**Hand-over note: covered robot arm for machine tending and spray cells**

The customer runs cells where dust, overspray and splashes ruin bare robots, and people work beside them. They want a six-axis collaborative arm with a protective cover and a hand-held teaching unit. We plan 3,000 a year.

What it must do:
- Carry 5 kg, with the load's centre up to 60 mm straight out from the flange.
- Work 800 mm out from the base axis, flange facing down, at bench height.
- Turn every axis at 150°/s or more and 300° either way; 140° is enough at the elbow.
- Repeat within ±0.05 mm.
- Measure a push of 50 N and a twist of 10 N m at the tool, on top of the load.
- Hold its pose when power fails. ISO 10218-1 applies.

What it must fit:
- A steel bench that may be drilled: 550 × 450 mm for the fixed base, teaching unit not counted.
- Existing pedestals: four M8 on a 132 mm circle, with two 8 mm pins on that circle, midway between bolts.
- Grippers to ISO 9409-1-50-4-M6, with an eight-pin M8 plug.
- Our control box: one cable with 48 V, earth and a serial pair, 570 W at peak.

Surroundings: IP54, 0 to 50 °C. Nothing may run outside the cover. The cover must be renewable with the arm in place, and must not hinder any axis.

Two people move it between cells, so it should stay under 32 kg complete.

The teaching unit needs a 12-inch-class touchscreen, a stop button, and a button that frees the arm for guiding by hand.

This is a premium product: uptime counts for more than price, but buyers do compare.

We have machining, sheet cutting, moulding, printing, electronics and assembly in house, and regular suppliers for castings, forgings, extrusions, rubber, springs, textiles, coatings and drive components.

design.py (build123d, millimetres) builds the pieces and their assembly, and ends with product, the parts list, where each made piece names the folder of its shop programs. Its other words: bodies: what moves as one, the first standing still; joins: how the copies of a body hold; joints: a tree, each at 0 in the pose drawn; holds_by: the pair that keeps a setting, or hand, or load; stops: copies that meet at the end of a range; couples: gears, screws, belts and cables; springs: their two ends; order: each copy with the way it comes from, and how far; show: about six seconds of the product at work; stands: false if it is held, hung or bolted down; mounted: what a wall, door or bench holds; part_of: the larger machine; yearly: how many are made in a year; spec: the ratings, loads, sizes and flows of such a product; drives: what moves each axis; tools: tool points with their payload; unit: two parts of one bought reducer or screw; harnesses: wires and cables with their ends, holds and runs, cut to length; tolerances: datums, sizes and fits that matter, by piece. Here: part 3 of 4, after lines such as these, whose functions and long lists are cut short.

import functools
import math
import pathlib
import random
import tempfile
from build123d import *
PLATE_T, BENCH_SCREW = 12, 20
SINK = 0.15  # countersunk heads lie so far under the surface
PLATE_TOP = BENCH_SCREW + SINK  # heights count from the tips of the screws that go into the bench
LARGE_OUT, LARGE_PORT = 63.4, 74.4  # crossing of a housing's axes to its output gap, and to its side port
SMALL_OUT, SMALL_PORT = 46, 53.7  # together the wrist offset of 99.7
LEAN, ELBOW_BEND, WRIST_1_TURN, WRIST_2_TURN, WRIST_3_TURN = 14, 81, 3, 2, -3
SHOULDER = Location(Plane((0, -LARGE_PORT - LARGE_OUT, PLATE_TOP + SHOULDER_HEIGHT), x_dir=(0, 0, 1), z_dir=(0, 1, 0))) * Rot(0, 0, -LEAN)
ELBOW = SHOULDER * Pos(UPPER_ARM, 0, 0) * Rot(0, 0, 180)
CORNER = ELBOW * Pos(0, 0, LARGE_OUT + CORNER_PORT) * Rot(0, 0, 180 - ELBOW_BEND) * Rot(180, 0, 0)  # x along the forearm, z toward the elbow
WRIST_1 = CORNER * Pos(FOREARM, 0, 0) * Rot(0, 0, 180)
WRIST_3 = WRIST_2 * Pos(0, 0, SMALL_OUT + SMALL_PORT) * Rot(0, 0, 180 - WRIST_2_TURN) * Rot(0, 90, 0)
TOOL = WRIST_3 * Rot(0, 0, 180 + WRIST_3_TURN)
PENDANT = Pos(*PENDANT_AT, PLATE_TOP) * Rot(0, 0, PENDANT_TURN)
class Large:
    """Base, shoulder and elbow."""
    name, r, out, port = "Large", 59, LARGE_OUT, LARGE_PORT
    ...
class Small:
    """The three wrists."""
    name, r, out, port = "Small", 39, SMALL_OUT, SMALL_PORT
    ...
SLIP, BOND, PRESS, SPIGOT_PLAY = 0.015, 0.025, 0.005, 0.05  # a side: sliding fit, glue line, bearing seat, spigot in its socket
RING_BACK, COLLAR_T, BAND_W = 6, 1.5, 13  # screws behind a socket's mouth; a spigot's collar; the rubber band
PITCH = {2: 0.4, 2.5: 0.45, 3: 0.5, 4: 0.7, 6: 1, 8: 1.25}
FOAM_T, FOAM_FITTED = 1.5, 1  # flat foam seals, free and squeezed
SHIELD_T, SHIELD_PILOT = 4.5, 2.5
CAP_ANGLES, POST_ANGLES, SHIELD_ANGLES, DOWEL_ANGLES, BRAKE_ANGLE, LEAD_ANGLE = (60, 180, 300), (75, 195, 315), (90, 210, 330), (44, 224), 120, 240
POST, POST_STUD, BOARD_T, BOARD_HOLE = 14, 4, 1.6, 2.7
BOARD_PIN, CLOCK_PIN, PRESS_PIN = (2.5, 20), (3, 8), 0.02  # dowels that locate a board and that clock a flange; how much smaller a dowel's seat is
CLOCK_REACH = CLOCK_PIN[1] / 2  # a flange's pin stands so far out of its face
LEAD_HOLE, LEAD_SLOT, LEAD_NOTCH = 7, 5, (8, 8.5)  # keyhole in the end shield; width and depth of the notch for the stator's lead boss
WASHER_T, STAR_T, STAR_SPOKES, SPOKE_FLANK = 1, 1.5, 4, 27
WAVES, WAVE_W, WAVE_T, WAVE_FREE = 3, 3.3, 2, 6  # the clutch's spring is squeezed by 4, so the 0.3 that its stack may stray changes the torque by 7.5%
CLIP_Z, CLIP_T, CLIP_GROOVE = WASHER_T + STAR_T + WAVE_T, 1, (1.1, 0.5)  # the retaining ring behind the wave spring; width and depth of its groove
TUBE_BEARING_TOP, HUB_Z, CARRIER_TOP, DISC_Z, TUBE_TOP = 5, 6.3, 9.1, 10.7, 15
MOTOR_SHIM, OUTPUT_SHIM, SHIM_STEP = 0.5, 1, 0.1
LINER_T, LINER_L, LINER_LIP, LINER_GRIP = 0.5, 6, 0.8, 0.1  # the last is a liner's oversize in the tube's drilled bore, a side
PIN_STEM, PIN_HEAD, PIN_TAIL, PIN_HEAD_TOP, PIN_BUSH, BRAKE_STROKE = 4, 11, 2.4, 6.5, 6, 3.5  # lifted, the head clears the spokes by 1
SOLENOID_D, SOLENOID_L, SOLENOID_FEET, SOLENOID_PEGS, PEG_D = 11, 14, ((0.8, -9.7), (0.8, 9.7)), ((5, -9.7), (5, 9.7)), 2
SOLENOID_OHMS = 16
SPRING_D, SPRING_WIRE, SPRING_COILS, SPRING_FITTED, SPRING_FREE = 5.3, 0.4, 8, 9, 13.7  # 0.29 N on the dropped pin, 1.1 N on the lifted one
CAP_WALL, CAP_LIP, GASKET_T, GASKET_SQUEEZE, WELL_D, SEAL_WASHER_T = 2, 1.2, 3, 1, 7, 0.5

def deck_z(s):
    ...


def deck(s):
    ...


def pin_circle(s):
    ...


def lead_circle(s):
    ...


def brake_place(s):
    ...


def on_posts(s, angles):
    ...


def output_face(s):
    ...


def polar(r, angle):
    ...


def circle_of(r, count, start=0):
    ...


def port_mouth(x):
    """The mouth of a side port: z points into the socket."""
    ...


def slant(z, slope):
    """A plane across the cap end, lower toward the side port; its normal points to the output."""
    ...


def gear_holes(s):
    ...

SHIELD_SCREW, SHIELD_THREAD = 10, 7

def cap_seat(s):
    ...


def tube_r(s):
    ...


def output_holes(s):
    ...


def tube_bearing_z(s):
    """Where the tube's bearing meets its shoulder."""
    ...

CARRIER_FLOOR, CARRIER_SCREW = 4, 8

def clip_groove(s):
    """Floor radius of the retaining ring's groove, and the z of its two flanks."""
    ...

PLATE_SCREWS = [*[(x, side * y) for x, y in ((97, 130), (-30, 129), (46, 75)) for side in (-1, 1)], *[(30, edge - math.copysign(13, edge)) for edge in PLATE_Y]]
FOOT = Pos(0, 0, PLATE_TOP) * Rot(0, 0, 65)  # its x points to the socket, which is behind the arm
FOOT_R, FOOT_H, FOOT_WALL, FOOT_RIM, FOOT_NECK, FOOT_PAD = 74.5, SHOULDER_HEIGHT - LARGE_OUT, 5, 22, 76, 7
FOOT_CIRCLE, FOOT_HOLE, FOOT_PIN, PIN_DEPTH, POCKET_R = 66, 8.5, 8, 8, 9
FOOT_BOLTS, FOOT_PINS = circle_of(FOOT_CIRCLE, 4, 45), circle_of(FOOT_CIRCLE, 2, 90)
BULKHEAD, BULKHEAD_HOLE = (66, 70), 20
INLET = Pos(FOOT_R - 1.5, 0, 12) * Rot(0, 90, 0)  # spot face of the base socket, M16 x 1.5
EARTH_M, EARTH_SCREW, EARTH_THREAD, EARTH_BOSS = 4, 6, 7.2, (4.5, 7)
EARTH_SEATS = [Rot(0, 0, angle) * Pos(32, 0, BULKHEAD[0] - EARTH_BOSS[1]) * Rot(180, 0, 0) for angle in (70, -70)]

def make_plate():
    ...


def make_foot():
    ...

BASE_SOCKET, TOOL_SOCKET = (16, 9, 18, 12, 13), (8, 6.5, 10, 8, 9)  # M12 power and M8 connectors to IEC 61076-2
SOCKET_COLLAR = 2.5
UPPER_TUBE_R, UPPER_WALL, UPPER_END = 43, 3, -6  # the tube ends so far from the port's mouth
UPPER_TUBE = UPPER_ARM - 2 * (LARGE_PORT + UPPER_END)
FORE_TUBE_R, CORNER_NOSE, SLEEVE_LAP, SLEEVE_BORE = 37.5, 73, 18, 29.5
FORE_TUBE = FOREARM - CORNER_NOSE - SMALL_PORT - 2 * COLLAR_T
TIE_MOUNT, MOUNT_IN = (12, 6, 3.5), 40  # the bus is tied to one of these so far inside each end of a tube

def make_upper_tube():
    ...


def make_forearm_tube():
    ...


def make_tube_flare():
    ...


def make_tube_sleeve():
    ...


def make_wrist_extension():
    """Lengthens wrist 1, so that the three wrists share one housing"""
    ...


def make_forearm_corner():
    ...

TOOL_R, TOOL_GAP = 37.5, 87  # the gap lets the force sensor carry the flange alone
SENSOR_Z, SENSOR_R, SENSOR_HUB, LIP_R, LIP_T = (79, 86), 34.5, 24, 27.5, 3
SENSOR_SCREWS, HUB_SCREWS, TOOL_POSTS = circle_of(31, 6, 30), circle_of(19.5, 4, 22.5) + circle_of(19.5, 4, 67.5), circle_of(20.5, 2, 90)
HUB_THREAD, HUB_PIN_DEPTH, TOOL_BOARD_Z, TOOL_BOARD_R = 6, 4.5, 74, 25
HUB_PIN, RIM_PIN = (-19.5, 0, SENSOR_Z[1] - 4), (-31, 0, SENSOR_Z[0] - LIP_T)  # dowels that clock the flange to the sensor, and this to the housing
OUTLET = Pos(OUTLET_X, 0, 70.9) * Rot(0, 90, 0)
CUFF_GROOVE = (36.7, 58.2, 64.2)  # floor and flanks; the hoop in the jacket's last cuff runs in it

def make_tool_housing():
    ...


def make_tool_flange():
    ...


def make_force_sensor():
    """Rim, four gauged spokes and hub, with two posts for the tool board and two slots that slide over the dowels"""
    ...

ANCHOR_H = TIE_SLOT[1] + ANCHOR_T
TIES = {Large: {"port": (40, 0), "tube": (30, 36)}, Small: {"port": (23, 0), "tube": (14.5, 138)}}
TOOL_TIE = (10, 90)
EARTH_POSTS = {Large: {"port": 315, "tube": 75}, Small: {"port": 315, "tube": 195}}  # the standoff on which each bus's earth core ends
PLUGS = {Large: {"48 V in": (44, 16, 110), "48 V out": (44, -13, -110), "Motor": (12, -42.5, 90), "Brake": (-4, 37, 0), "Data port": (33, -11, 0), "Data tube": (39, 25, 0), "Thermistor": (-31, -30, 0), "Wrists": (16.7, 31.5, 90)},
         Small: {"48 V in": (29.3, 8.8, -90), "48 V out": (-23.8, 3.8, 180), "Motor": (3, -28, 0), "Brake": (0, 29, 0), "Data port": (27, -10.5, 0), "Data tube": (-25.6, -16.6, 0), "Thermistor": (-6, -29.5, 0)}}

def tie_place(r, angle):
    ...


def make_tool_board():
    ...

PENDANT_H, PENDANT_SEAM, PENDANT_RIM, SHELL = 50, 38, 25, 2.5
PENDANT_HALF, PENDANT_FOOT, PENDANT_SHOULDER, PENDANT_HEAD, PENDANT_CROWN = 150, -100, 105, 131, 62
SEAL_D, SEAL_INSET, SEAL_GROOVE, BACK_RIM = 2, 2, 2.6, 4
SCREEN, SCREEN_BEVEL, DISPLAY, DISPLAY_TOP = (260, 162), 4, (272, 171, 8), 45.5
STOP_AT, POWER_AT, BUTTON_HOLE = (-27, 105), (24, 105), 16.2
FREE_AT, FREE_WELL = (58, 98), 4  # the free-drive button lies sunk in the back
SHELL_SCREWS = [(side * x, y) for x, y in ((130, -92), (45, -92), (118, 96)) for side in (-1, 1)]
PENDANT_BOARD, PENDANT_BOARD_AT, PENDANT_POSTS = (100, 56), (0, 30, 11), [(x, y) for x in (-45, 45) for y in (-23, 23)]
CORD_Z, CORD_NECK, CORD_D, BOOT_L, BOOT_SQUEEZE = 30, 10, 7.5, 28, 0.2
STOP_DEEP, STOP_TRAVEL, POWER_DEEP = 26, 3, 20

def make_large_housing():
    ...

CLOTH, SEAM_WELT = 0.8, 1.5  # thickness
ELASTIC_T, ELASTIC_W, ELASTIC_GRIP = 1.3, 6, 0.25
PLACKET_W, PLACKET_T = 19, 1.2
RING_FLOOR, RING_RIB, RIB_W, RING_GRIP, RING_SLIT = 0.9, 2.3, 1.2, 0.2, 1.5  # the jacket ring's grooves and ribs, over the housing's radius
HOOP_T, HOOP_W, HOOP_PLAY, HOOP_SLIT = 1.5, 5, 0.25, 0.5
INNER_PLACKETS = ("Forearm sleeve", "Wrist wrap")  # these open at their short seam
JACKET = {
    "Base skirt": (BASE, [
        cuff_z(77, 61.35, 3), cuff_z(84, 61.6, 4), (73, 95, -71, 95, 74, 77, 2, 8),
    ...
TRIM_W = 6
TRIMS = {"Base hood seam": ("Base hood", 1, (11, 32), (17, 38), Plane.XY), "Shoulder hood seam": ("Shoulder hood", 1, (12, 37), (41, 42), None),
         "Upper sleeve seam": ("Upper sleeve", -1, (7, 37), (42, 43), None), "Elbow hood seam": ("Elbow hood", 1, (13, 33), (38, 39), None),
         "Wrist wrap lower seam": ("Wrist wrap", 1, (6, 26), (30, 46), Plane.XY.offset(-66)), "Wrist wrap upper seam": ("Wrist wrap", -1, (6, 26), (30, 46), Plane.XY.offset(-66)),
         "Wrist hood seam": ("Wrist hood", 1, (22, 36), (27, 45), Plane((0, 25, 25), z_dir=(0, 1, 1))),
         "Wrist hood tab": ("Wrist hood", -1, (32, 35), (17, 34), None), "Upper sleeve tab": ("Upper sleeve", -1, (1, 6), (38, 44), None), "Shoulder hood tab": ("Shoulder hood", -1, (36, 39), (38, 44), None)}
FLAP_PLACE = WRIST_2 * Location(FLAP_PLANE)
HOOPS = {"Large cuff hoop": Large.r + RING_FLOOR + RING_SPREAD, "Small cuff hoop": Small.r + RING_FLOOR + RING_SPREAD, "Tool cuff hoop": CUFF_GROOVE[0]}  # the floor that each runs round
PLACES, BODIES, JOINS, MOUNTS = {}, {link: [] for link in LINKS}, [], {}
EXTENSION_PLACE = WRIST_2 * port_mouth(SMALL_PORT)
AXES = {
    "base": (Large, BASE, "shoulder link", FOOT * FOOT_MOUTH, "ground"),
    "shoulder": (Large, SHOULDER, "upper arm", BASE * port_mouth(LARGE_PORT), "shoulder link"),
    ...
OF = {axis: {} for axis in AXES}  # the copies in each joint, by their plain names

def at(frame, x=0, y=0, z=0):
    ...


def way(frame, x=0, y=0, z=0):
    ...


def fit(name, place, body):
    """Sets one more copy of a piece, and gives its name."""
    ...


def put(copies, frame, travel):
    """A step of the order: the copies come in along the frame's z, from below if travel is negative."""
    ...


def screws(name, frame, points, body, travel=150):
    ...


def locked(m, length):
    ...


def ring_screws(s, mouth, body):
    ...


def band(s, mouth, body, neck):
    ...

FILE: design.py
def joint_module(axis):
    """The steps in which one joint is built on the bench."""
    s, frame, link, mouth, next_link = AXES[axis]
    output, top, under, spin, pin = mouth * Pos(0, 0, -s.out), frame * deck(s), frame * Rot(180, 0, 0), f"{axis} rotor", f"{axis} brake pin"
    brake, of = top * brake_place(s), OF[axis]

    def own(name, place, body):
        of[name] = fit(name if name[0].isupper() else f"{s.name} {name}", place, body)
        return of[name]

    rotor_steps = [{"put": [own("rotor carrier", frame, spin)]}, put([own("rotor", frame * Pos(0, 0, s.stack_top), spin)], under, 60)]
    gear_steps = [
        {"put": [own("reducer case", frame * Pos(0, 0, s.seat), link), own("reducer output", output * Pos(0, 0, s.seat), next_link), own("wave generator", frame * Pos(0, 0, s.seat), spin)]},
        {"group": f"{axis} rotor", "steps": rotor_steps}, put([f"@{axis} rotor"], under, 60),
        screws(locked(s.input_m, CARRIER_SCREW), under * Pos(0, 0, s.gear_tail + CARRIER_FLOOR - s.seat), circle_of(s.input_circle, 6), spin)]
    flange_steps = [{"put": [own("output flange", output, next_link)]}, put([own("Clocking pin", output * Pos(s.output_circle, 0, output_face(s) - CLOCK_REACH), next_link)], under, 40)]
    pin_steps = [{"put": [own("Brake pin", brake, pin)]}, put([own("Solenoid plunger", brake, pin)], brake, 30)]
    shield_steps = [{"put": [own("end shield", top, link)]}, put([own("Brake bush", brake, link)], top, 30), screws("Board dowel", top * Pos(0, 0, -4), on_posts(s, DOWEL_ANGLES), link, 30)]
    ring_steps = [{"put": [own("motor encoder ring", top, spin)]}, put([own("motor ring shim", top * Pos(0, 0, CARRIER_TOP), spin)], top, -20)]
    board_steps = [{"put": [own("drive board", top * Pos(0, 0, POST), link)]}, put([fit("Tie anchor", top * Pos(0, 0, POST + BOARD_T) * tie_place(*spot), link) for spot in TIES[s].values()], top, 20)]
    liners = [fit(f"{s.name} tube liner", place, next_link) for place in (output * Pos(0, 0, output_face(s) + s.output_t + 1), top * Pos(0, 0, TUBE_TOP))]
    tube_seat = frame * Pos(0, 0, tube_bearing_z(s) - s.tube_bearing[2])
    steps = [
        {"put": [own("housing", frame, link)]},
        put([own("stator", frame * Pos(0, 0, s.stack_top), link)], under, 120),
        {"group": f"{axis} gear", "steps": gear_steps}, put([f"@{axis} gear"], frame, 120),
        screws(locked(s.gear_m, s.gear_screw), frame * Pos(0, 0, s.seat + s.flange_t), gear_holes(s), link),
        {"group": f"{axis} flange", "steps": flange_steps}, put([f"@{axis} flange"], frame, 40),
        screws(locked(s.gear_m, s.output_screw), output * Pos(0, 0, output_face(s) + s.output_t), output_holes(s), next_link),
        put([own("cable tube", output, next_link)], frame, 150),
        put([own("rotor bearing inner ring", frame * Pos(0, 0, deck_z(s)), spin), own("rotor bearing outer ring", frame * Pos(0, 0, deck_z(s)), link)], top, 80),
        {"group": f"{axis} shield", "steps": shield_steps}, put([f"@{axis} shield"], top, 80), put([own("Lead bush", top * Pos(*polar(lead_circle(s), LEAD_ANGLE)), link)], top, 80),
        screws(locked(s.shield_m, SHIELD_SCREW), top, [polar(s.shield_circle, a) for a in SHIELD_ANGLES], link),
        put([own("tube bearing inner ring", tube_seat, next_link), own("tube bearing outer ring", tube_seat, spin)], top, 80),
        put([own("friction washer", top, spin)], top, 80),
        put([own("star wheel", top * Pos(0, 0, WASHER_T) * Rot(0, 0, BRAKE_ANGLE + 180 / STAR_SPOKES), f"{axis} star wheel")], top, 80),
        put([own("wave spring", top * Pos(0, 0, WASHER_T + STAR_T), spin)], top, 80),
        {"put": [own("retaining ring", top, spin)], "in_place": "wound"},
        {"group": f"{axis} pin", "steps": pin_steps}, put([f"@{axis} pin"], top, 80),
        screws(f"Standoff M2.5x{POST}", top, on_posts(s, POST_ANGLES), link),
        {"group": f"{axis} motor ring", "steps": ring_steps}, put([f"@{axis} motor ring"], top, 80),
        put([own("output ring shim", top * Pos(0, 0, TUBE_BEARING_TOP), next_link)], top, 80),
        put([own("output encoder ring", top, next_link)], top, 80), put(liners[:1], frame, 30), put(liners[1:], top, 80),
        put([own("Brake spring", brake * Pos(0, 0, PIN_HEAD_TOP), link)], top, 80), put([own("Brake solenoid", brake, link)], top, 80),
        screws(locked(2.5, 6), brake * Pos(0, 0, 2), SOLENOID_FEET, link),
        screws(f"Standoff M3x{s.cap_post} with thread lock", top, on_posts(s, CAP_ANGLES), link),
        {"group": f"{axis} board", "steps": board_steps}, put([f"@{axis} board"], top, 80),
        board_screws := screws(locked(2.5, 6), top * Pos(0, 0, POST + BOARD_T), on_posts(s, POST_ANGLES), link),
        put([own("sliding ring", mouth, next_link)], frame, 40)]
    of["board screws"], of["anchors"] = dict(zip(POST_ANGLES, board_screws["put"])), dict(zip(TIES[s], board_steps[-1]["put"]))
    JOINS.extend([copy, of["drive board"], "solder"] for copy in of["anchors"].values())
    JOINS.extend([of[a], of[b], how] for a, b, how in (
        ("stator", "housing", "glue"), ("rotor", "rotor carrier", "glue"), ("cable tube", "output flange", "glue"), ("Brake pin", "Solenoid plunger", "glue"),
        ("tube bearing outer ring", "rotor carrier", "glue"),  # anaerobic retaining compound: this ring turns with the rotor, and must not creep in its seat
        ("rotor bearing inner ring", "rotor carrier", "press"), ("motor encoder ring", "rotor carrier", "press"), ("tube bearing inner ring", "cable tube", "press"), ("output encoder ring", "cable tube", "press"),
        ("Brake bush", "end shield", "press"), ("Clocking pin", "output flange", "press"), ("Lead bush", "end shield", "snap")))
    JOINS.extend([*[[copy, of["end shield"], "press"] for copy in shield_steps[-1]["put"]], *[[copy, of["cable tube"], "press"] for copy in liners]])
    return steps


def socketed(s, mouth, body, neck):
    """A spigot is in its socket: the ring of screws goes in, and the band over it."""
    return [*ring_screws(s, mouth, body), band(s, mouth, body, neck)]


def bonded_tube(name, bore, length, inset, end, mouths, body):
    tube, ends = fit(name, mouths[0] * Pos(0, 0, -inset - length), body), [fit(end, mouth, body) for mouth in mouths]
    MOUNTS[name] = [(fit("Tie mount", place, body), place) for mouth in mouths for place in [mouth * Pos(0.1 - bore, 0, -inset - MOUNT_IN) * Rot(0, 90, 0)]]
    mounts = [copy for copy, _ in MOUNTS[name]]
    JOINS.extend([copy, tube, "glue"] for copy in mounts + ends)
    return {"group": name.lower(), "steps": [{"put": [tube]}, *[put([copy], mouth, 50) for copy, mouth in zip(mounts + ends, 2 * mouths)]]}


TOOL_BOARD = TOOL * Pos(0, 0, TOOL_BOARD_Z) * Rot(180, 0, 0)


def tool_end():
    body, back = "tool end", TOOL * Rot(180, 0, 0)
    hub_pin, rim_pin = (fit("Clocking pin", TOOL * Pos(*p), body) for p in (HUB_PIN, RIM_PIN))
    from_within = [[20 * c for c in way(TOOL, x=-1)], [40 * c for c in way(TOOL, z=-1)]]
    shell = [{"put": [fit("Tool housing", TOOL, body)]}, put([rim_pin], TOOL, 30),
             {"put": [fit("Tool socket", TOOL * OUTLET, body)], "path": from_within}, screws("Socket nut", TOOL * OUTLET, [(0, 0)], body, 30)]
    board_screws = screws(locked(2.5, 6), TOOL_BOARD * Pos(0, 0, BOARD_T), TOOL_POSTS, body)
    OF["wrist 3"]["tool earth"] = board_screws["put"][0]
    JOINS.extend([[hub_pin, "Tool flange-1", "press"], [rim_pin, "Tool housing-1", "press"]])
    return [{"put": [fit("Tool flange", TOOL, body)]}, put([fit("Tool seal", TOOL * Pos(0, 0, TOOL_GAP - FOAM_T), body)], back, 30), put([hub_pin], back, 30), put([fit("Force sensor", TOOL, body)], back, 30),
            screws(locked(3, 12), back * Pos(0, 0, -SENSOR_Z[0]), HUB_SCREWS, body), put([fit("Tool board", TOOL_BOARD, body)], back, 30),
            board_screws,
            {"group": "tool housing", "steps": shell}, put(["@tool housing"], back, 50), screws(locked(3, 8), back * Pos(0, 0, LIP_T - SENSOR_Z[0]), SENSOR_SCREWS, body)]


def arm():
    upper, fore = [frame * port_mouth(LARGE_PORT) for frame in (SHOULDER, ELBOW)], [CORNER * port_mouth(CORNER_NOSE), WRIST_1 * port_mouth(SMALL_PORT)]
    mouth = {axis: AXES[axis][3] for axis in AXES}

    def module(axis, frame, travel):
        return [{"group": axis, "steps": joint_module(axis)}, put([f"@{axis}"], frame, travel)]

    foot = [{"put": [fit("Foot", FOOT, "ground")]}, put([fit("Foot grommet", FOOT, "ground")], FOOT, 50), screws("Base socket", FOOT * INLET, [(0, 0)], "ground", 30),
            put([fit("Earth screw", FOOT * seat, "ground") for seat in EARTH_SEATS], FOOT, -80)]
    steps = [
        {"put": [fit("Plate", Pos(0, 0, PLATE_TOP - PLATE_T), "ground")]},
        screws("Bench screw", Pos(0, 0, PLATE_TOP - SINK), PLATE_SCREWS, "ground"),
        screws("Dowel pin", FOOT * Pos(0, 0, -PIN_DEPTH - 1), FOOT_PINS, "ground"),
        {"group": "foot", "steps": foot}, put(["@foot"], FOOT, 30), screws(locked(8, 18), FOOT * Pos(0, 0, FOOT_PAD), FOOT_BOLTS, "ground"),
        *module("base", mouth["base"], -40), *socketed(Large, mouth["base"], "ground", "Foot-1"),
        *module("shoulder", mouth["shoulder"], -40), *socketed(Large, mouth["shoulder"], "shoulder link", OF["base"]["housing"]),
        bonded_tube("Upper tube", UPPER_TUBE_R - UPPER_WALL, UPPER_TUBE, UPPER_END, "Tube flare", upper, "upper arm"),
        put(["@upper tube"], upper[0], -40), *socketed(Large, upper[0], "upper arm", OF["shoulder"]["housing"]),
        *module("elbow", upper[1], 40), *socketed(Large, upper[1], "upper arm", OF["elbow"]["housing"]),
        put([fit("Forearm corner", CORNER, "forearm")], mouth["elbow"], 40), *socketed(Large, mouth["elbow"], "forearm", "Forearm corner-1"),
        bonded_tube("Forearm tube", Small.spigot, FORE_TUBE, COLLAR_T, "Tube sleeve", fore, "forearm"),
        put(["@forearm tube"], fore[0], -40), *socketed(Small, fore[0], "forearm", "Forearm corner-1"),
        *module("wrist 1", fore[1], 40), *socketed(Small, fore[1], "forearm", OF["wrist 1"]["housing"]),
        put([fit("Wrist extension", EXTENSION_PLACE, "wrist 1 link")], mouth["wrist 1"], 40), *socketed(Small, mouth["wrist 1"], "wrist 1 link", "Wrist extension-1"),
        *module("wrist 2", EXTENSION_PLACE, 40), *socketed(Small, EXTENSION_PLACE, "wrist 1 link", OF["wrist 2"]["housing"]),
        *module("wrist 3", mouth["wrist 2"], 40), *socketed(Small, mouth["wrist 2"], "wrist 2 link", OF["wrist 3"]["housing"]),
        {"group": "tool end", "steps": tool_end()}, put(["@tool end"], TOOL, 40), *socketed(Small, mouth["wrist 3"], "tool end", "Tool housing-1")]
    JOINS.extend([["Foot grommet-1", "Foot-1", "snap"], *[[f"Dowel pin-{k}", "Plate-1", "press"] for k in (1, 2)]])
    return steps


def caps():
    steps = []
    for axis, (s, frame, link, *_) in AXES.items():
        under, posts = frame * Rot(180, 0, 0), on_posts(s, CAP_ANGLES)
        well = under * Pos(0, 0, CAP_WALL - cap_seat(s))
        OF[axis]["cap"] = fit(f"{s.name} cap", frame, link)
        steps += [put([fit(f"{s.name} cap gasket", frame * Location(slant(s.rim_z, s.rim_slope).offset(-GASKET_T)), link)], under, 50), put([OF[axis]["cap"]], under, 50),
                  screws("Sealing washer", well, posts, link, 40), screws("Cap screw", well * Pos(0, 0, SEAL_WASHER_T), posts, link, 40)]
    return steps


STOP = PENDANT * Pos(*STOP_AT, PENDANT_H)
POWER = PENDANT * Pos(*POWER_AT, PENDANT_H)
FREE_DRIVE = PENDANT * Pos(*FREE_AT, FREE_WELL) * Rot(0, 180, 0)
PENDANT_PCB = PENDANT * Pos(*PENDANT_BOARD_AT)


def pendant():
    body, below = "ground", PENDANT * Rot(0, 180, 0)
    front = [{"put": [fit("Pendant front", PENDANT, body)]}, put([fit("Screen tape", PENDANT * Pos(0, 0, DISPLAY_TOP - FOAM_T), body)], below, 30),
             put([fit("Touchscreen", PENDANT * Pos(0, 0, DISPLAY_TOP), body)], below, 30),
             put([fit("Stop button", STOP, body), fit("Stop button head", STOP, "stop head")], PENDANT, 50), put([fit("Power button", POWER, body)], PENDANT, 50),
             put([fit("Button nut", place * Pos(0, 0, -SHELL), body) for place in (STOP, POWER)], below, 40)]
    steps = [{"put": [fit("Pendant back", PENDANT, body)]}, put([fit("Free-drive button", FREE_DRIVE, body)], below, 40),
             put([fit("Button nut", FREE_DRIVE * Pos(0, 0, -SHELL), body)], PENDANT, 40), put([fit("Pendant board", PENDANT_PCB, body)], PENDANT, 50),
             screws("Pendant screw", PENDANT_PCB * Pos(0, 0, BOARD_T), PENDANT_POSTS, body), put([fit("Cord boot", PENDANT, body)], PENDANT, 30),
             put([fit("Pendant gasket", PENDANT, body)], PENDANT, 30), {"group": "pendant front", "steps": front}, put(["@pendant front"], PENDANT, 40),
             screws("Pendant screw", below * Pos(0, 0, SHELL - PENDANT_SEAM), SHELL_SCREWS, body)]
    JOINS.extend([["Screen tape-1", "Pendant front-1", "glue"], ["Touchscreen-1", "Screen tape-1", "glue"], ["Pendant back-1", "Plate-1", "rests"]])
    return [{"group": "pendant", "steps": steps}, put(["@pendant"], PENDANT, 100)]


JACKET_LINKS = dict(zip(JACKET, ("ground", "shoulder link", "upper arm", "upper arm", "upper arm", "forearm", "forearm", "wrist 1 link", "wrist 2 link")))
# The waists: frame and place on its x, the radius and copy that the elastic grips, and the sections sewn to it.
WAISTS = [(SHOULDER, 156, UPPER_TUBE_R, "Upper tube-1", ["Shoulder hood", "Upper sleeve"]), (SHOULDER, 309, UPPER_TUBE_R, "Upper tube-1", ["Upper sleeve", "Elbow hood"]),
          (CORNER, 120, FORE_TUBE_R, "Forearm tube-1", ["Forearm hood", "Forearm sleeve"])]
# The rings at the joints: the middle rib's place on the axis, the band that the ring grips, the section that is fast to it, and the one that turns on it.
LAPS = {"base": (76.4, "Large seal band-1", "Base skirt", "Base hood"), "shoulder": (68.2, "Large seal band-2", "Base hood", "Shoulder hood"),
        "elbow": (68.2, "Large seal band-5", "Forearm hood", "Elbow hood"), "wrist 1": (58.7, "Small seal band-3", "Wrist wrap", "Forearm sleeve"),
        "wrist 2": (50.6, "Small seal band-5", "Wrist hood", "Wrist wrap")}
SIDES = {1: "left", -1: "right"}

def jacket():
    steps, groove = [], (RIB_W + ELASTIC_W) / 2

    def round_arm(name, place, link, sections=(), grips=None):
        """It opens with the section's tape; what is sewn to the left panel is sewn to the right one too"""
        copy = fit(name, place, link)
        JOINS.extend([*[[f"{section} left-1", copy, "sew"] for section in sections], *[[copy, grips, "press"]] * bool(grips)])
        steps.append({"put": [copy], "in_place": "opened"})
        return copy

    for frame, x, r, tube, sections in WAISTS:
        round_arm(f"Elastic {2 * r:.0f}", frame * Rot(0, 90, 0) * Pos(0, 0, x), JACKET_LINKS[sections[0]], sections, tube)
    for axis, (rib, seal, fast, turning) in LAPS.items():
        s, frame, link, mouth, next_link = AXES[axis]
        middle = mouth * Pos(0, 0, rib - s.out)
        seat = round_arm(f"{s.name} jacket ring", middle, next_link, grips=seal)
        round_arm(f"Elastic {2 * (s.r + RING_FLOOR):.0f}", middle * Pos(0, 0, groove), next_link, [fast], seat)
        round_arm(f"{s.name} cuff hoop", frame * Rot(0, 0, 180 * (turning in INNER_PLACKETS)) * Pos(0, 0, rib - groove), link, [turning])
    cuff = WRIST_3 * Pos(0, 0, sum(CUFF_GROOVE[1:]) / 2)
    round_arm("Elastic at the tool", cuff, "wrist 2 link", ["Wrist hood"], round_arm("Tool cuff hoop", cuff, "wrist 2 link"))
    for name, (frame, _) in JACKET.items():
        panels, tape = {side: fit(f"{name} {word}", frame, JACKET_LINKS[name]) for side, word in SIDES.items()}, fit(f"{name} tape", frame, JACKET_LINKS[name])
        JOINS.extend([*pair, "sew"] for pair in (panels.values(), (tape, panels[1]), (tape, panels[-1])))  # all is sewn beforehand, and wrapped on as one
        steps += [*({"put": [panel], "from": way(frame, y=side), "travel": 130} for side, panel in panels.items()), {"put": [tape], "in_place": "opened"}]
    for name, (section, side, *_) in TRIMS.items():
        steps.append({"put": [fit(name, JACKET[section][0], JACKET_LINKS[section])], "in_place": "opened"})
        JOINS.append([f"{name}-1", f"{section} {SIDES[side]}-1", "sew"])
    JOINS.extend([["Wrist flap-1", "Wrist wrap left-1", "sew"], ["Flap strip-1", "Wrist flap-1", "sew"]])
    return [*steps, put([fit("Wrist flap", FLAP_PLACE, "wrist 1 link")], FLAP_PLACE, 30), put([fit("Flap strip", FLAP_PLACE * Pos(0, 0, CLOTH), "wrist 1 link")], FLAP_PLACE, 30)]


ORDER = [*arm(), *caps(), *pendant()]
ORDER += jacket()


# ---------------------------------------------------------------- wiring
POWER_SIGNALS, DATA_SIGNALS = ["+48V", "GND"], ["RS485_A", "RS485_B"]
XT30_SIGNALS = ["GND", "+48V"]  # AMASS XT30, the large boards' 48 V plugs: contact 1 is marked minus, contact 2 plus
MOTOR_SIGNALS, WINDING_SIGNALS, BRAKE_SIGNALS = ["PHASE_U", "PHASE_V", "PHASE_W"], ["WINDING_HEAT", "GND"], ["+12V_SAFE", "BRAKE_COIL"]
SENSOR_SIGNALS = ["+5V", "GND", "SCK", "MISO", "MOSI", "CS"]
TOOL_SIGNALS = ["AI2", "AI3", "TI1", "TI0", "+24V", "TO1", "TO0", "GND"]
STOP_SIGNALS, BUTTON_SIGNALS = ["STOP_1A", "STOP_1B", "STOP_2A", "STOP_2B"], ["POWER_A", "POWER_B"]
CORD_SIGNALS = ["+12V", "GND", *DATA_SIGNALS, *STOP_SIGNALS, *BUTTON_SIGNALS, "GND"]  # the last is the screen's drain wire
DISPLAY_SIGNALS = ["+12V", "GND", "SCL", "SDA", "TOUCH", "DIM"]
COLOURS = ["red", "black", "white", "green", "yellow", "blue", "grey", "brown", "pink", "violet", "orange"]
BOARD_TOP = POST + BOARD_T
WRIST_FUSE = 5  # amps, time-lag
FLAT_PLUG = {"amps": 6.5, "mm2": 0.55}  # Pico-Lock 2.0, which carries the 48 V behind that fuse
# From a tie to an upright plug: the free length. To each flat plug and earth ring, and to the small boards' "Data tube" plug: that, and the way as x, y and height over the board.
TAILS = {(Large, "tube"): {"48 V in": (50,), "Data tube": (32,), "Wrists": (26, (32, 24, 4), (32, 30, 2)), "Earth": (40, (30, 24, 6), (26, 30, 9))},
         (Large, "port"): {"48 V in": (50,), "48 V out": (50,), "Data port": (32,), "Earth": (42, (32, -2, 7), (29, -12, 14), (24, -20, 9))},
         (Small, "tube"): {"48 V out": (28, (-19, 17, 3), (-23, 17, 2)), "Data tube": (54, (-17, 12, 6), (-20, 0, 11), (-24, -12, 13)), "Earth": (26, (-17, 13, 6), (-22, 7, 7))},
         (Small, "port"): {"48 V in": (30, (14, 1, 4), (13, 8, 3)), "Data port": (32,), "Earth": (34, (15, -2, 5), (11, -9, 6))}}
RING_WAYS = {(Large, "tube"): -50, (Large, "port"): 150, (Small, "tube"): 50, (Small, "port"): 140}  # where an earth ring's barrel points; it is bent up off the board


def deck_of(axis):
    s, frame, *_ = AXES[axis]
    return frame * deck(s)


def plug(axis, name):
    s = AXES[axis][0]
    flat = name == "Wrists" or s is Small and name.startswith("48")
    return {"board": OF[axis]["drive board"], "ref": f"J{list(PLUGS[s]).index(name) + 1}", **(FLAT_PLUG if flat else {})}


XT30_PLUGS = [plug(axis, name) for axis in AXES if AXES[axis][0] is Large for name in ("48 V in", "48 V out")]


def over_plug(axis, name, start):
    """The top of the arch in which wires come from a point on the board down into an upright plug."""
    s = AXES[axis][0]
    x, y, _ = PLUGS[s][name]
    return at(deck_of(axis), (2 * x + start[0]) / 3, (2 * y + start[1]) / 3, BOARD_TOP + (26 if s is Large and name.startswith("48") else 13))


def tie(copy, bridge):
    return {"tie": copy, "at": at(bridge, z=2), "along": way(bridge, x=1)}


def earth_ring(screw_copy, seat, angle):
    return {"on": screw_copy, "by": "ring M4" if screw_copy.startswith("Earth") else "ring M2.5", "at": at(seat), "out": way(seat, *polar(1, angle), 0.4), "row": way(seat, z=1)}


def board_end(axis, side, power):
    """A bus's end on a drive board: the hold that takes its twist and pull, and its two plugs and its earth ring, each with the way to it from there."""
    s, of, top = AXES[axis][0], OF[axis], deck_of(axis) * Pos(0, 0, BOARD_TOP)
    (r, angle), post = TIES[s][side], EARTH_POSTS[s][side]
    behind = polar(r + (6 if side == "tube" else -6), angle)

    def tail(name):
        length, *points = TAILS[s, side][name]
        return [length, *([at(top, *p) for p in points] or [at(top, *behind, 8), over_plug(axis, name, behind)])]

    earth = earth_ring(of["board screws"][post], top * Pos(*polar(s.post_circle, post)), RING_WAYS[s, side])
    return tie(of["anchors"][side], top * tie_place(r, angle) * Pos(0, 0, ANCHOR_H)), [*[(plug(axis, name), tail(name)) for name in (power, f"Data {side}")], (earth, tail("Earth"))]


def through_tube(axis):
    """From the tie, over the tube's liner and down the cable tube to the output."""
    s, frame, *_ = AXES[axis]
    r, angle = TIES[s]["tube"]
    return [at(deck_of(axis), *polar(0.4 * r, angle), BOARD_TOP + 0.35 * r), at(deck_of(axis), z=TUBE_TOP), at(frame, z=output_face(s))]


def through_port(axis):
    """From the tie, through the board's notch and the window, to the middle of the side port."""
    s, frame, *_ = AXES[axis]
    top = deck_of(axis)
    return [at(top, s.board_r - 2, 0, BOARD_TOP), at(top, s.shield_r + 2.5, 0, -SHIELD_T / 2), at(frame, s.shield_r + 2.5, 0, -7), at(frame, s.port - 5)]


def harness(name, length, ends, way_points, wires, after):
    return {"name": name, "after": after, "ends": dict(zip("ab", ends)), "runs": [["a", length, *way_points, "b"]], "wires": wires}


def pin_to_pin(nets, size, amps, ends="ab", first=(1, 1), colours=COLOURS):
    return [[net, *(f"{end}.{pin + k}" for end, pin in zip(ends, first)), f"AWG{size} PTFE flex {colour}", current] for k, (net, colour, current) in enumerate(zip(nets, colours, amps))]


def power_pair(rail, size, amps, ends):
    pinouts = {end: XT30_SIGNALS if ends[end] in XT30_PLUGS else POWER_SIGNALS for end in "ab"}
    return [[net, *(f"{end}.{pins.index(pole) + 1}" for end, pins in pinouts.items()), f"AWG{size} PTFE flex {colour}", amps] for net, pole, colour in zip((rail, "GND"), POWER_SIGNALS, COLOURS)]


def earth_core(size, a, b):
    return ["EARTH", f"{a}.1", f"{b}.1", f"AWG{size} PTFE flex green-yellow"]


def bus(feeds, start, end, stretches, gauge, amps, tube=None, rail="+48V"):
    """Two twisted pairs, for power and for data, and the earth core run from hold to hold; the data pair stays twisted right up to its plugs."""
    mounts = {name: {**tie(copy, place * Pos(0, 0, TIE_MOUNT[2])), "after": copy} for name, (copy, place) in zip(("near", "far"), MOUNTS.get(tube, ()))}
    holds = {"first": start[0], **mounts, "last": end[0]}
    runs, ends = [{"via": [a, *stretch, b], "cover": "twisted"} for a, b, stretch in zip(holds, list(holds)[1:], stretches)], {}
    one_socket = len(start[1]) == 2
    for hold, names, (_, tails) in (("first", "ae" if one_socket else "ace", start), ("last", "bdf", end)):
        for name, (fitting, tail) in zip(names, tails):
            ends[name] = fitting
            runs.append({"via": [hold, *tail, name], **({"cover": "twisted"} if name == names[-2] else {})})
    data = {"ends": "ad", "first": (3, 1)} if one_socket else {"ends": "cd"}
    wires = [*power_pair(rail, gauge, amps, ends), *pin_to_pin(DATA_SIGNALS, 26, [0.05] * 2, colours=COLOURS[2:], **data), earth_core(gauge, "e", "f")]
    return {"name": f"{feeds} bus", "after": f"@{feeds}", "ends": ends, "holds": holds, "runs": runs, "wires": wires}


def unit_end(copy, by, frame, pitch):
    """Wires that leave a bought unit along the frame's z, side by side along its y."""
    return {"on": copy, "by": by, "at": at(frame), "out": way(frame, z=1), "row": way(frame, y=1), "pitch": pitch}


def joint_leads(axis):
    s, top, of = AXES[axis][0], deck_of(axis), OF[axis]
    eye, brake, board_step = polar(lead_circle(s), LEAD_ANGLE), top * brake_place(s), f"@{axis} board"
    rise = POST + s.stack_top - s.stack - s.overhang - deck_z(s)
    boss = top * Pos(*eye, POST - rise)
    gauge, amps, phases, heat, solenoid = {Large: (16, 9.3, 60, 32, 30), Small: (22, 2.9, 35, 30, 24)}[s]
    pins = {str(k): at(boss, *p) for k, p in enumerate(circle_of(1.3, 3) + circle_of(1.8, 3, 60)[:2], 1)}
    loop = [at(top, -22, -43, 27), at(top, -20, -45, 19)] if s is Large else [over_plug(axis, "Motor", eye)]
    motor = {"name": f"{axis} motor", "after": of["stator"],
             "ends": {"a": {"on": of["stator"], "by": "lead", "at": at(boss), "out": way(top, z=1), "pins": pins}, "b": {**plug(axis, "Motor"), "after": board_step}, "c": {**plug(axis, "Thermistor"), "after": board_step}},
             "holds": {"fork": {"at": at(top, *eye, POST), "along": way(top, z=1), "body": AXES[axis][2]}},
             "runs": [["a", rise, "fork"], ["fork", phases, *loop, "b"], {"via": ["fork", heat, over_plug(axis, "Thermistor", eye), "c"], "cover": "twisted"}],
             "wires": pin_to_pin(MOTOR_SIGNALS, gauge, [amps] * 3) + pin_to_pin(WINDING_SIGNALS, 30, [0.01] * 2, "ac", (4, 1), COLOURS[3:])}
    return [motor, harness(f"{axis} solenoid", solenoid, [unit_end(of["Brake solenoid"], "lead", brake * Pos(0, -SOLENOID_D / 2, POST + SOLENOID_L - 1.5) * Rot(90, 0, 90), 1.5), plug(axis, "Brake")],
                           [over_plug(axis, "Brake", polar(pin_circle(s), BRAKE_ANGLE))], pin_to_pin(BRAKE_SIGNALS, 28, [12 / SOLENOID_OHMS] * 2), board_step)]


def pendant_leads():
    def board_plug(ref):
        return {"board": "Pendant board-1", "ref": ref}

    def loop(*points):
        return [at(PENDANT, *p) for p in points]

    down, load, back = Rot(0, 180, 0), [0.8, 0.8] + [0.05] * 9, PENDANT * Pos(0, 0, DISPLAY_TOP - DISPLAY[2])
    cord = harness("pendant cord", 100, [{"by": "strip", "at": at(PENDANT, 0, PENDANT_FOOT + 25, CORD_Z), "along": way(PENDANT, y=1)}, board_plug("J1")],
                   loop((-15, -35, CORD_Z), (-26, -3, CORD_Z - 1)), pin_to_pin(CORD_SIGNALS, 26, load), "Cord boot-1")
    cord["ends"]["box"] = {"by": "open", "at": at(PENDANT, 0, PENDANT_FOOT - BOOT_L - 14, CORD_Z), "out": way(PENDANT, y=1)}
    cord["ends"]["video"] = {"on": "Touchscreen-1", "by": "SMA", "at": at(back, 75, 20), "out": way(back, z=-1), "exit": way(back, y=-1)}
    cord["holds"] = {"boot": {"by": "Cord boot-1", "at": at(PENDANT, 0, PENDANT_FOOT - 11, CORD_Z), "along": way(PENDANT, y=1)}}
    cord["runs"] += [["box", 31, "boot", 36, "a"], ["a", 135, *loop((40, -40, 22)), "video"]]  # it goes on 4.5 m to the box
    cord["cables"] = [{"kind": "5x2x0.14 screened twisted pair cable round an RG174 core", "d": CORD_D, "from": "box", "to": "a",
                       "cores": [[net, str(k), str(k), colour, amps] for k, (net, colour, amps) in enumerate(zip(CORD_SIGNALS, COLOURS, load), 1)]},
                      {"kind": "RG174 coax", "d": 2.8, "from": "a", "to": "video"}]
    return [cord,
            harness("display", 115, [board_plug("J2"), unit_end("Touchscreen-1", "lead", back * Pos(-105, 30) * down, 1)],
                    loop((-56, 30, 32), (-75, 30, 16), (-92, 30, 9)), pin_to_pin(DISPLAY_SIGNALS, 28, load), "Cord boot-1"),
            harness("stop button", 95, [board_plug("J3"), unit_end("Stop button-1", "solder", STOP * Pos(0, 0, -STOP_DEEP) * Rot(0, 0, -90) * down, 3)],
                    loop((-30, 62, 33), (-29, 78, 16), (-28, 94, 7)), pin_to_pin(STOP_SIGNALS, 26, load[2:]), "Cord boot-1"),
            harness("power button", 100, [board_plug("J4"), unit_end("Power button-1", "solder", POWER * Pos(0, 0, -POWER_DEEP) * Rot(0, 0, -90) * down, 5)],
                    loop((31, 62, 33), (28, 78, 16), (25, 94, 9)), pin_to_pin(BUTTON_SIGNALS, 26, load[2:]), "Cord boot-1"),
            harness("free-drive button", 72, [{**board_plug("J5"), "keyed": "black housing; the power button's is white"}, unit_end("Free-drive button-1", "solder", FREE_DRIVE * Pos(0, 0, -POWER_DEEP) * Rot(0, 0, -90) * down, 5)],
                    loop((48, 58, 31), (55, 85, 33)), pin_to_pin(["FREE_DRIVE", "GND"], 26, load[2:]), "Cord boot-1")]


def tool_plug(ref):
    return {"board": "Tool board-1", "ref": ref}


FOOT_END = ({"by": "Foot grommet-1", "at": at(FOOT, z=BULKHEAD[1] - 1), "along": [0, 0, 1]},
            [(unit_end("Base socket-1", "lead", FOOT * INLET * Pos(0, 0, -BASE_SOCKET[1]) * Rot(0, 180, 0), 2.5), [108, at(FOOT, 2, 0, 50), at(FOOT, 30, 0, 16)]),
             ({**earth_ring("Earth screw-2", FOOT * EARTH_SEATS[1], 180), "after": "Earth screw-2"}, [42, at(FOOT, 1, -4, 52)])])
TOOL_END = ({**tie("Tool board-1", TOOL_BOARD * Rot(0, 0, TOOL_TIE[1]) * Pos(TOOL_TIE[0], 0, BOARD_T)), "after": "Tool board-1"},
            [*[({**tool_plug(ref), **rating, "after": "Tool board-1"}, [length, at(TOOL_BOARD, side, 18, 8), at(TOOL_BOARD, -side, 12, 9)]) for ref, rating, length, side in (("J1", FLAT_PLUG, 34, -2), ("J4", {}, 34, 2))],
             ({**earth_ring(OF["wrist 3"]["tool earth"], TOOL_BOARD * Pos(*TOOL_POSTS[0], BOARD_T), 180), "after": OF["wrist 3"]["tool earth"]}, [46, at(TOOL_BOARD, -6, 15, 7), at(TOOL_BOARD, -17, 13, 7)])])

# 48 V comes from the control box to the base socket: 4.2 A as a rule, 12 A for seconds. It passes with the RS-485 pair from board to board.
# Mains, the 8 A slow breaker for this rail and the braking resistor are in the box, which is left out. Wrists and tool take 3 A with all at
# their rated load, and 8.9 A for tenths of a second; their wires and 6.5 A plugs lie behind the 5 A time-lag fuse on the elbow's board.
# The box joins 0 V to earth, so a wire that chafes on metal trips it. Earth comes on the socket's fifth pin to the foot. From there a core in each
# bus ends under a screw of each board, whose plated land bears on the brass standoff and the bare end shield; at the tool, on the sensor's post.
# Castings and spigots meet on machined faces, and each tube's bare end is bedded on its shoulder in silver-filled epoxy.
# Each drive board makes 12 V (1 A: gate drivers, brake solenoid on J4), 5 V (0.1 A: both encoder read heads, on its underside) and 3.3 V.
# Its three half bridges drive the motor on J3: 9.3 A without end and 13.3 A at the peak torque in the large joints, 2.9 A at the peak in the wrists.
# The winding's thermistor is on J7. The tool board makes 12 or 24 V (0.6 A, tool socket on J3) and 5 V (force sensor on J2).
# The pendant takes 12 V, 0.8 A through its cord. Both contacts of the stop button go through that cord to the box, which slows the arm
# and cuts the 48 V; the springs then drop the brake pins. Either processor of a board can also take the torque off and drop its pin.
# If the supply fails at speed, the motor feeds its own board, which brakes it before it lets the pin go.
# Each bus is finished and tested on the bench: its plugs pass the tubes one behind the other.
# It is listed with the joint that it feeds, though it is threaded through foot or tube before these go on
HARNESSES = [
    bus("base", FOOT_END, board_end("base", "tube", "48 V in"), [[177, *through_tube("base")[::-1]]], 18, 8),
    bus("shoulder", board_end("base", "port", "48 V out"), board_end("shoulder", "tube", "48 V in"), [[223, *through_port("base")[:-1], *through_tube("shoulder")[::-1]]], 18, 8),
    bus("elbow", board_end("shoulder", "port", "48 V out"), board_end("elbow", "port", "48 V in"),
        [[88, at(SHOULDER, Large.r, 0, -34)], [UPPER_TUBE - 2 * MOUNT_IN + 1], [88, at(ELBOW, Large.r, 0, -34)]], 18, 8, "Upper tube"),
    bus("wrist 1", board_end("elbow", "tube", "Wrists"), board_end("wrist 1", "port", "48 V in"),
        [[325, *through_tube("elbow"), at(CORNER, 8, 0, 15), at(CORNER, CORNER_NOSE, 0, -15)], [FORE_TUBE - 2 * MOUNT_IN + 1], [115, *through_port("wrist 1")[1::-1]]],
        20, 3, "Forearm tube", "+48V_FUSED>+48V"),
    bus("wrist 2", board_end("wrist 1", "tube", "48 V out"), board_end("wrist 2", "port", "48 V in"), [[215, *through_tube("wrist 1"), *through_port("wrist 2")[::-1]]], 22, 2.1),
    bus("wrist 3", board_end("wrist 2", "tube", "48 V out"), board_end("wrist 3", "port", "48 V in"), [[190, *through_tube("wrist 2"), *through_port("wrist 3")[-2::-1]]], 22, 1.3),
    bus("tool end", board_end("wrist 3", "tube", "48 V out"), TOOL_END, [[150, *through_tube("wrist 3")]], 22, 0.4),
    harness("base earth", 80, [unit_end("Base socket-1", "lead", FOOT * INLET * Pos(-3, 0, -BASE_SOCKET[1]) * Rot(0, 180, 0), 2.5), earth_ring("Earth screw-1", FOOT * EARTH_SEATS[0], 110)],
            [at(FOOT, 40, 8, 28)], [earth_core(18, "a", "b")], "Earth screw-1"),
    *[lead for axis in AXES for lead in joint_leads(axis)],
    harness("force sensor", 11, [unit_end("Force sensor-1", "lead", TOOL_BOARD * Pos(1 - SENSOR_HUB, 0, TOOL_BOARD_Z - SENSOR_Z[0]), 0.9), tool_plug("J2")], [],
            pin_to_pin(SENSOR_SIGNALS, 30, [0.05] * 6), "Tool board-1"),
    harness("tool socket", 29, [unit_end("Tool socket-1", "lead", TOOL * OUTLET * Pos(0, 0, -TOOL_SOCKET[1]) * Rot(0, 180, 0), 0.8), tool_plug("J3")],
            [at(TOOL_BOARD, 25, 0, 8), at(TOOL_BOARD, 14, 0, 10)], pin_to_pin(TOOL_SIGNALS, 30, [0.05] * 4 + [0.6] * 4), "@tool housing"),
    *pendant_leads(),
]


# ---------------------------------------------------------------- parts list
def made(name, material, finish, **more):
    return {name: {"folder": name.lower().replace(" ", "_"), "material": material, "finish": finish, **more}}


def tapped(m, depth, places, pitch=None, male=False):
    """Threads that run from each place along its -z."""
    return [{"male": male, "d": m, "pitch": pitch or PITCH[m], "from": at(p), "to": at(p, z=-depth)} for p in places]


def bearing_name(size):
    """The wider clearance leaves room for the press fit, and for the aluminium shaft to grow when warm."""
    bore, outer, width = size
    return f"deep groove ball bearing {2 * bore:g}x{2 * outer:g}x{width} ZZ C3"


def joint_pieces(s, reducer, reducer_grams, motor, motor_grams):
    steel, name, bore = {"material": "bearing steel 100Cr6", "finish": "steel"}, s.name, 2 * s.bearing[0]
    return {
        **made(f"{name} housing", "aluminium A380", JOINT_GREY), **made(f"{name} cap", "PC-ABS", CAP_BLUE),
        **made(f"{name} cap gasket", "foam", "black rubber"), **made(f"{name} seal band", "rubber NBR", "black rubber"),
        **made(f"{name} sliding ring", "acetal (POM)", "black plastic"), **made(f"{name} output flange", "aluminium 7075-T6", "aluminium"),
        **made(f"{name} cable tube", ALUMINIUM, "aluminium"), **made(f"{name} rotor carrier", "aluminium 7075-T6", "aluminium"),
        **made(f"{name} end shield", ALUMINIUM, "aluminium"), **made(f"{name} star wheel", "steel C45", "blackened steel"),
        **made(f"{name} drive board", "FR4", "green plastic"),
        f"{name} reducer case": {"bought": reducer, "grams": reducer_grams[0], **steel},
        f"{name} reducer output": {"bought": reducer, "grams": reducer_grams[1], **steel, "threads": tapped(s.gear_m, 2 * s.gear_m, [Pos(*p, s.gear_rise) for p in output_holes(s)])},
        f"{name} wave generator": {"bought": reducer, "grams": reducer_grams[2], **steel,
                                   "threads": tapped(s.input_m, 5, [Pos(*p, -s.gear_tail) * Rot(180, 0, 0) for p in circle_of(s.input_circle, 6)])},
        f"{name} stator": {"bought": motor, "grams": motor_grams[0], "material": "electrical steel M270-35A", "finish": "copper"},
        f"{name} rotor": {"bought": motor, "grams": motor_grams[1], "material": "mild steel S235", "finish": "steel"},
        **{f"{name} {use} bearing {side} ring": {"bought": bearing_name(size), **steel} for use, size in (("rotor", s.bearing), ("tube", s.tube_bearing)) for side in ("inner", "outer")},
        f"{name} friction washer": {"bought": f"friction lining washer {bore:g}x{2 * s.clutch_r}x{WASHER_T}, resin-bonded, friction 0.35", "material": "phenolic laminate", "finish": "#5a4632 plastic"},
        f"{name} wave spring": {"bought": f"gap-type wave spring washer {bore:g}x{bore + 7:g}, {WAVES} waves of {s.clutch_strip} strip, free height {WAVE_FREE}, {s.clutch_force} N at {WAVE_T}", "material": "spring steel", "finish": "blackened steel", "flexible": True},
        f"{name} retaining ring": {"bought": f"external spiral retaining ring {bore:g}x{CLIP_T}", "material": "spring steel", "finish": "blackened steel"},
        f"{name} tube liner": {"bought": f"flanged cable bush {2 * (s.tube_bore - LINER_T):g}x{2 * (s.tube_bore + LINER_GRIP):g}x{LINER_L}, to press into a {2 * s.tube_bore} mm hole", "material": "acetal (POM)", "finish": "white plastic"},
        **{f"{name} {use} ring shim": {"bought": f"shim ring DIN 988 {inner}x{outer}, picked from {SHIM_STEP} to {2 * usual - SHIM_STEP} thick", "material": "steel DC01", "finish": "steel"}
           for use, (inner, outer), usual in (("motor", s.motor_shim, MOTOR_SHIM), ("output", s.output_shim, OUTPUT_SHIM))},
        **{f"{name} {use} encoder ring": {"bought": f"absolute magnetic encoder ring {2 * seat:g}x{2 * r:g} on a press-on hub with an N6 bore, axial nonius tracks of {pairs} and {pairs - 1} pole pairs, pole width {pole}",
                                          "material": ALUMINIUM, "finish": "dark grey plastic"}
           for use, seat, (pole, pairs, r) in (("motor", s.bearing[0], s.motor_code), ("output", s.tube_bearing[0], s.output_code))}}


def standoff_piece(m, length):
    return {"bought": f"hexagon standoff M{m}x{length}, male-female, stud {POST_STUD}", "material": "brass C360", "finish": "brass",
            "threads": tapped(m, POST_STUD, [Pos()], male=True) + tapped(m, 7, [Pos(0, 0, length)])}


ALUMINIUM, JOINT_GREY, CAP_BLUE, SILVER_CLOTH, JACKET_GREY = "aluminium 6061-T6", "#74787c paint", "#7db3d3 plastic", "#a3a3a5 fabric", "#a3a3a5 plastic"
# The solenoid gets the full 12 V for 0.1 s, and is then pulsed down to hold. With its coil at 80 C it lifts 0.72 N; spring and pin ask 0.34.
SOLENOID = f"tubular pull solenoid 11x14 on a bridge, {SOLENOID_OHMS} ohm coil, 12 V 9 W to pull and 1 W to hold, 1.1 N cold at its stroke of {BRAKE_STROKE}"
STOP_BUTTON = "emergency stop button 16 mm, 2 NC, latching, twist release"
PIECES = {
    **made("Plate", ALUMINIUM, "aluminium"), **made("Foot", "aluminium A380", "#bcbdbf paint"), **made("Forearm corner", "aluminium A380", JOINT_GREY),
    **{k: v for name in ("Upper tube", "Tube flare", "Forearm tube", "Tube sleeve", "Wrist extension", "Tool housing", "Tool flange") for k, v in made(name, ALUMINIUM, "aluminium").items()},
    **joint_pieces(Large, "hollow strain wave reducer size 25, 100 to 1, with crossed roller bearing and seals", (1366, 420, 200), "frameless servo motor 85x13, 48 V, 1.4 N m, 0.15 N m/A, with winding thermistor", (332, 120)),
    **joint_pieces(Small, "hollow strain wave reducer size 14, 100 to 1, with crossed roller bearing and seals", (480, 150, 60), "frameless servo motor 60x10, 48 V, 0.5 N m, 0.15 N m/A, with winding thermistor", (138, 54)),
    **made("Brake pin", "alloy steel 42CrMo4", "blackened steel"), **made("Brake spring", "stainless steel 304", "stainless steel"),
    "Brake solenoid": {"bought": SOLENOID, "grams": 10, "material": "mild steel S235", "finish": "zinc steel"},
    "Solenoid plunger": {"bought": SOLENOID, "grams": 1, "material": "mild steel S235", "finish": "steel"},
    "Brake bush": {"bought": "hardened and ground guide bush 4x6x7, 60 HRC", "material": "bearing steel 100Cr6", "finish": "steel"},
    "Lead bush": {"bought": f"slit nylon snap-in wire bush for a {LEAD_HOLE} mm hole", "material": "PA6", "finish": "white plastic"},
    "Tie mount": {"bought": "bond-on cable tie mount 12x6", "material": "PA6", "finish": "white plastic"},
    "Tie anchor": {"bought": "surface-mount cable tie anchor 8x3, tinned", "material": "brass C260", "finish": "nickel"},
    "Sealing washer": {"bought": "nylon sealing washer 3.1x6x0.5", "material": "PA6", "finish": "white plastic"},
    "Foot grommet": {"bought": "slit grommet for a 40 mm hole", "material": "rubber EPDM", "finish": "black rubber"},
    **made("Tool seal", "foam", "black rubber"),
    "Pendant gasket": {"bought": f"closed-cell silicone sponge cord {SEAL_D} across, cut to length and joined", "material": "foam", "finish": "black rubber"},
    **made("Tool board", "FR4", "green plastic"), **made("Pendant board", "FR4", "green plastic"),
    **made("Pendant front", "PC-ABS", CAP_BLUE), **made("Pendant back", "PC-ABS", "#45423f plastic"), **made("Screen tape", "foam", "black rubber"),
    # The arm reports 50 N and 10 N m on top of its load. Payload and flange in motion (75 N) and the seal (40 N) take the rest of the sensor's span.
    "Force sensor": {"bought": "six-axis force torque sensor 69x7, 200 N, 20 N m, bears three times that, 5 V, SPI", "grams": 60, "material": "aluminium 7075-T6", "finish": "aluminium",
                     "threads": tapped(3, 5, [Pos(*p, SENSOR_Z[0] + 5) for p in SENSOR_SCREWS]) + tapped(2.5, 7, [Pos(*p, TOOL_BOARD_Z + 7) for p in TOOL_POSTS])},
    "Base socket": {"bought": "M12 power panel socket, L-coded, 4 pins and earth, 63 V 16 A", "grams": 22, "material": "brass C360", "finish": "nickel", "threads": tapped(*BASE_SOCKET[:2], [Pos()], 1.5, True)},
    "Tool socket": {"bought": "M8 rear-mount panel socket, 8 pins, 30 V 1.5 A", "grams": 4, "material": "brass C360", "finish": "nickel", "threads": tapped(8, 9, [Pos(0, 0, TOOL_SOCKET[4] - 0.5)], 0.5, True)},
    "Socket nut": {"bought": "sealing panel nut M8x0.5", "material": "brass C360", "finish": "nickel", "threads": tapped(8, SOCKET_COLLAR, [Pos(0, 0, SOCKET_COLLAR)], 0.5)},
    "Touchscreen": {"bought": "12.1 inch touch display 1280x800 with FPD-Link III receiver and equaliser, 12 V 8 W", "grams": 780, "material": "glass", "finish": "#456a84 plastic"},
    "Cord boot": {"bought": "moulded strain relief grommet for 7.5 mm cable", "material": "TPE", "finish": "black rubber"},
    "Stop button": {"bought": STOP_BUTTON, "grams": 18, "material": "PA6", "finish": "#d9b216 plastic", "threads": tapped(16, 9.5, [Pos()], 1, True)},
    "Stop button head": {"bought": STOP_BUTTON, "grams": 7, "material": "PA6", "finish": "#b3202a plastic"},
    **{name: {"bought": f"push button 16 mm, {kind}, 1 NO, 24 V 2 A", "grams": 7, "material": "PC", "finish": finish, "threads": tapped(16, 9.5, [Pos()], 1, True)}
       for name, kind, finish in (("Power button", "grey", "#c9d6d2 plastic"), ("Free-drive button", "black", "black plastic"))},
    "Button nut": {"bought": "panel ring nut M16x1", "material": "PA6", "finish": "black plastic", "threads": tapped(16, 4, [Pos()], 1)},
    f"Standoff M2.5x{POST}": standoff_piece(2.5, POST), **{f"Standoff M3x{s.cap_post} with thread lock": standoff_piece(3, s.cap_post) for s in (Large, Small)},
    **{name: {"bought": f"ISO2338 {d}x{length}"} for name, (d, length) in (("Board dowel", BOARD_PIN), ("Clocking pin", CLOCK_PIN))},
    **{name: {"bought": f"ISO4762 {name.split()[1]}", "finish": "blackened steel"} for name in PLACES if name.startswith("Screw")},
    **{name: {"bought": f"ISO10642 {name.split()[2]}"} for name in PLACES if name.startswith("Countersunk")},
    "Bench screw": {"bought": f"ISO10642 M8x{BENCH_SCREW}", "hosted": True}, "Dowel pin": {"bought": f"ISO2338 {FOOT_PIN}x{2 * PIN_DEPTH}"}, "Cap screw": {"bought": "ISO7380 M3x8"},
    "Pendant screw": {"bought": "TAPPING 2.9x9.5"}, "Earth screw": {"bought": f"ISO4762 M{EARTH_M}x{EARTH_SCREW}", "finish": "zinc steel"},
    **{k: v for name in JACKET for side in SIDES.values() for k, v in made(f"{name} {side}", "fabric", SILVER_CLOTH).items()},
    **{k: v for name in ("Wrist flap", "Flap strip") for k, v in made(name, "fabric", SILVER_CLOTH).items()},
    **made("Large jacket ring", "PP", JACKET_GREY, flexible=True), **made("Small jacket ring", "PP", JACKET_GREY, flexible=True),
    **{k: v for name in HOOPS for k, v in made(name, "acetal (POM)", JACKET_GREY, flexible=True).items()},
    **{f"{name} tape": {"bought": f"sew-on hook-and-loop tape {PLACKET_W} wide, cut to length for the {name.lower()}", "material": "fabric", "finish": SILVER_CLOTH} for name in JACKET},
    **{name: {"bought": f"sew-on {'hook-and-loop tape' if name.endswith('tab') else f'seam tape {TRIM_W} wide'}, cut to length for the {name.lower()}", "material": "fabric", "finish": SILVER_CLOTH} for name in TRIMS},
    **{name: {"bought": f"woven elastic tape {ELASTIC_W} wide, in a loop for a round {name.split()[1]} across", "material": "rubber", "finish": SILVER_CLOTH}
       for name in PLACES if name.startswith("Elastic") and name[-1].isdigit()},
    "Elastic at the tool": {"bought": f"woven elastic tape {HOOP_W} wide, in a loop for the tool's cuff", "material": "rubber", "finish": SILVER_CLOTH},
}


# ---------------------------------------------------------------- axes
def axis_joints(axis, parent, child):
    """The axis itself, its rotor, the star wheel that slips on this, and the brake pin."""
    s, frame, link, *_ = AXES[axis]
    brake = frame * deck(s) * brake_place(s)
    limit, pose = RANGES[axis]
    return [{"name": axis, "type": "hinge", "on": parent, "moves": child, "at": at(frame, z=s.out), "axis": way(frame, z=1 if link == parent else -1), "range": [-limit - pose, limit - pose]},
            {"name": f"{axis} rotor", "type": "hinge", "on": link, "moves": f"{axis} rotor", "at": at(frame), "axis": way(frame, z=1)},
            {"name": f"{axis} brake slip", "type": "hinge", "on": f"{axis} rotor", "moves": f"{axis} star wheel", "at": at(frame, z=deck_z(s)), "axis": way(frame, z=1),
             "holds_by": [OF[axis]["wave spring"], OF[axis]["star wheel"]]},
            {"name": f"{axis} brake", "type": "slide", "on": link, "moves": f"{axis} brake pin", "at": at(brake), "axis": way(brake, z=-1), "range": [0, BRAKE_STROKE]}]


def brake_spring(axis):
    s, frame, link, *_ = AXES[axis]
    brake = frame * deck(s) * brake_place(s)
    return {"copy": OF[axis]["Brake spring"], "from": [link, at(brake, z=PIN_HEAD_TOP + SPRING_FITTED)], "to": [f"{axis} brake pin", at(brake, z=PIN_HEAD_TOP)]}


# The elbow's drive turns 360 each way like the others, but the arm meets itself at 160
# No axis has a hard stop: limits set in the controller must keep the arm off the plate and the pendant.
RANGES = {"base": (360, 0), "shoulder": (360, LEAN), "elbow": (160, -ELBOW_BEND), "wrist 1": (360, WRIST_1_TURN), "wrist 2": (360, -WRIST_2_TURN), "wrist 3": (360, WRIST_3_TURN)}
# N m: rated is the reducer's for its full life at 2000 rpm, peak the controller's limit; the reducers bear 108 and 11 as a mean, 157 and 28 again and again.
TORQUES = {Large: {"rated": 67, "peak": 150}, Small: {"rated": 7.8, "peak": 28}}
ABOVE, DOWN = {"shoulder": -3, "elbow": -14, "wrist 1": -19}, {"shoulder": 22, "elbow": -30, "wrist 1": -60}


def joint_tolerances(s):
    """The seats of gear, stator, bearings and encoder rings, and the lengths that add into the air gaps, the brake pin's lift and the clutch's spring."""
    face, top, middle = output_face(s), output_face(s) + s.output_t, (s.tube_bearing[0] + tube_r(s)) / 2
    floor, flank, _ = clip_groove(s)

    def level(r, z, band=0.05):
        return {"at": [r, 0, z], "place": band}

    return {
        f"{s.name} housing": {"datums": [[*polar(s.gear_circle + s.gear_m / 2 + 0.8, 180 / s.gear_count), s.seat], [0, s.gear_r, s.pilot_top - 2]],
                              "features": [{"at": [0, s.gear_r, s.pilot_top - 2], "size": "H7"}, {"at": [0, s.stator_r + BOND, s.stack_top - 5], "size": "H7", "position": 0.02},
                                           level(s.stator_r + 1.2, s.sleeve_end)]},
        f"{s.name} end shield": {"datums": [[s.stator_r + 1.2, 0, -SHIELD_T]], "features": [level(s.stator_r + 1.2, 0)]},
        f"{s.name} output flange": {"datums": [[tube_r(s) + 1, 0, face]], "features": [level(tube_r(s) + 1, top)]},
        f"{s.name} cable tube": {"datums": [[tube_r(s) + 1, 0, top]], "features": [{"at": [s.tube_bearing[0] + PRESS, 0, deck_z(s) - TUBE_BEARING_TOP], "size": "js6"}, level(middle, tube_bearing_z(s))]},
        f"{s.name} rotor carrier": {"datums": [[0, s.input_circle, s.seat - s.gear_tail]],
                                    "features": [{"at": [s.bearing[0] + PRESS, 0, deck_z(s)], "size": "js6"}, level(s.bearing[0] + 0.6, deck_z(s) + s.bearing[2], 0.03),
                                                 level(floor + CLIP_GROOVE[1] / 2, flank, 0.03), level(s.tube_bearing[1] + 0.7, deck_z(s) - CARRIER_TOP)]}}


def copies(name, piece):
    return [place * piece for place in PLACES[name]]


if __name__ == "__main__":
    assembly = Compound(children=[
        *copies("Plate", make_plate()),  # Plate
        *copies("Foot", make_foot()),  # Foot
        *copies("Upper tube", make_upper_tube()),  # Upper tube
        *copies("Tube flare", make_tube_flare()),  # Tube flare
        *copies("Forearm corner", make_forearm_corner()),  # Forearm corner
        *copies("Forearm tube", make_forearm_tube()),  # Forearm tube

        *copies("Tube sleeve", make_tube_sleeve()),  # Tube sleeve
        *copies("Wrist extension", make_wrist_extension()),  # Wrist extension
        *copies("Tool housing", make_tool_housing()),  # Tool housing
        *copies("Tool flange", make_tool_flange()),  # Tool flange
        *copies("Tool board", make_tool_board()),  # Tool board
        *copies("Force sensor", make_force_sensor()),  # Force sensor
        *copies("Large housing", make_large_housing()),  # Large housing
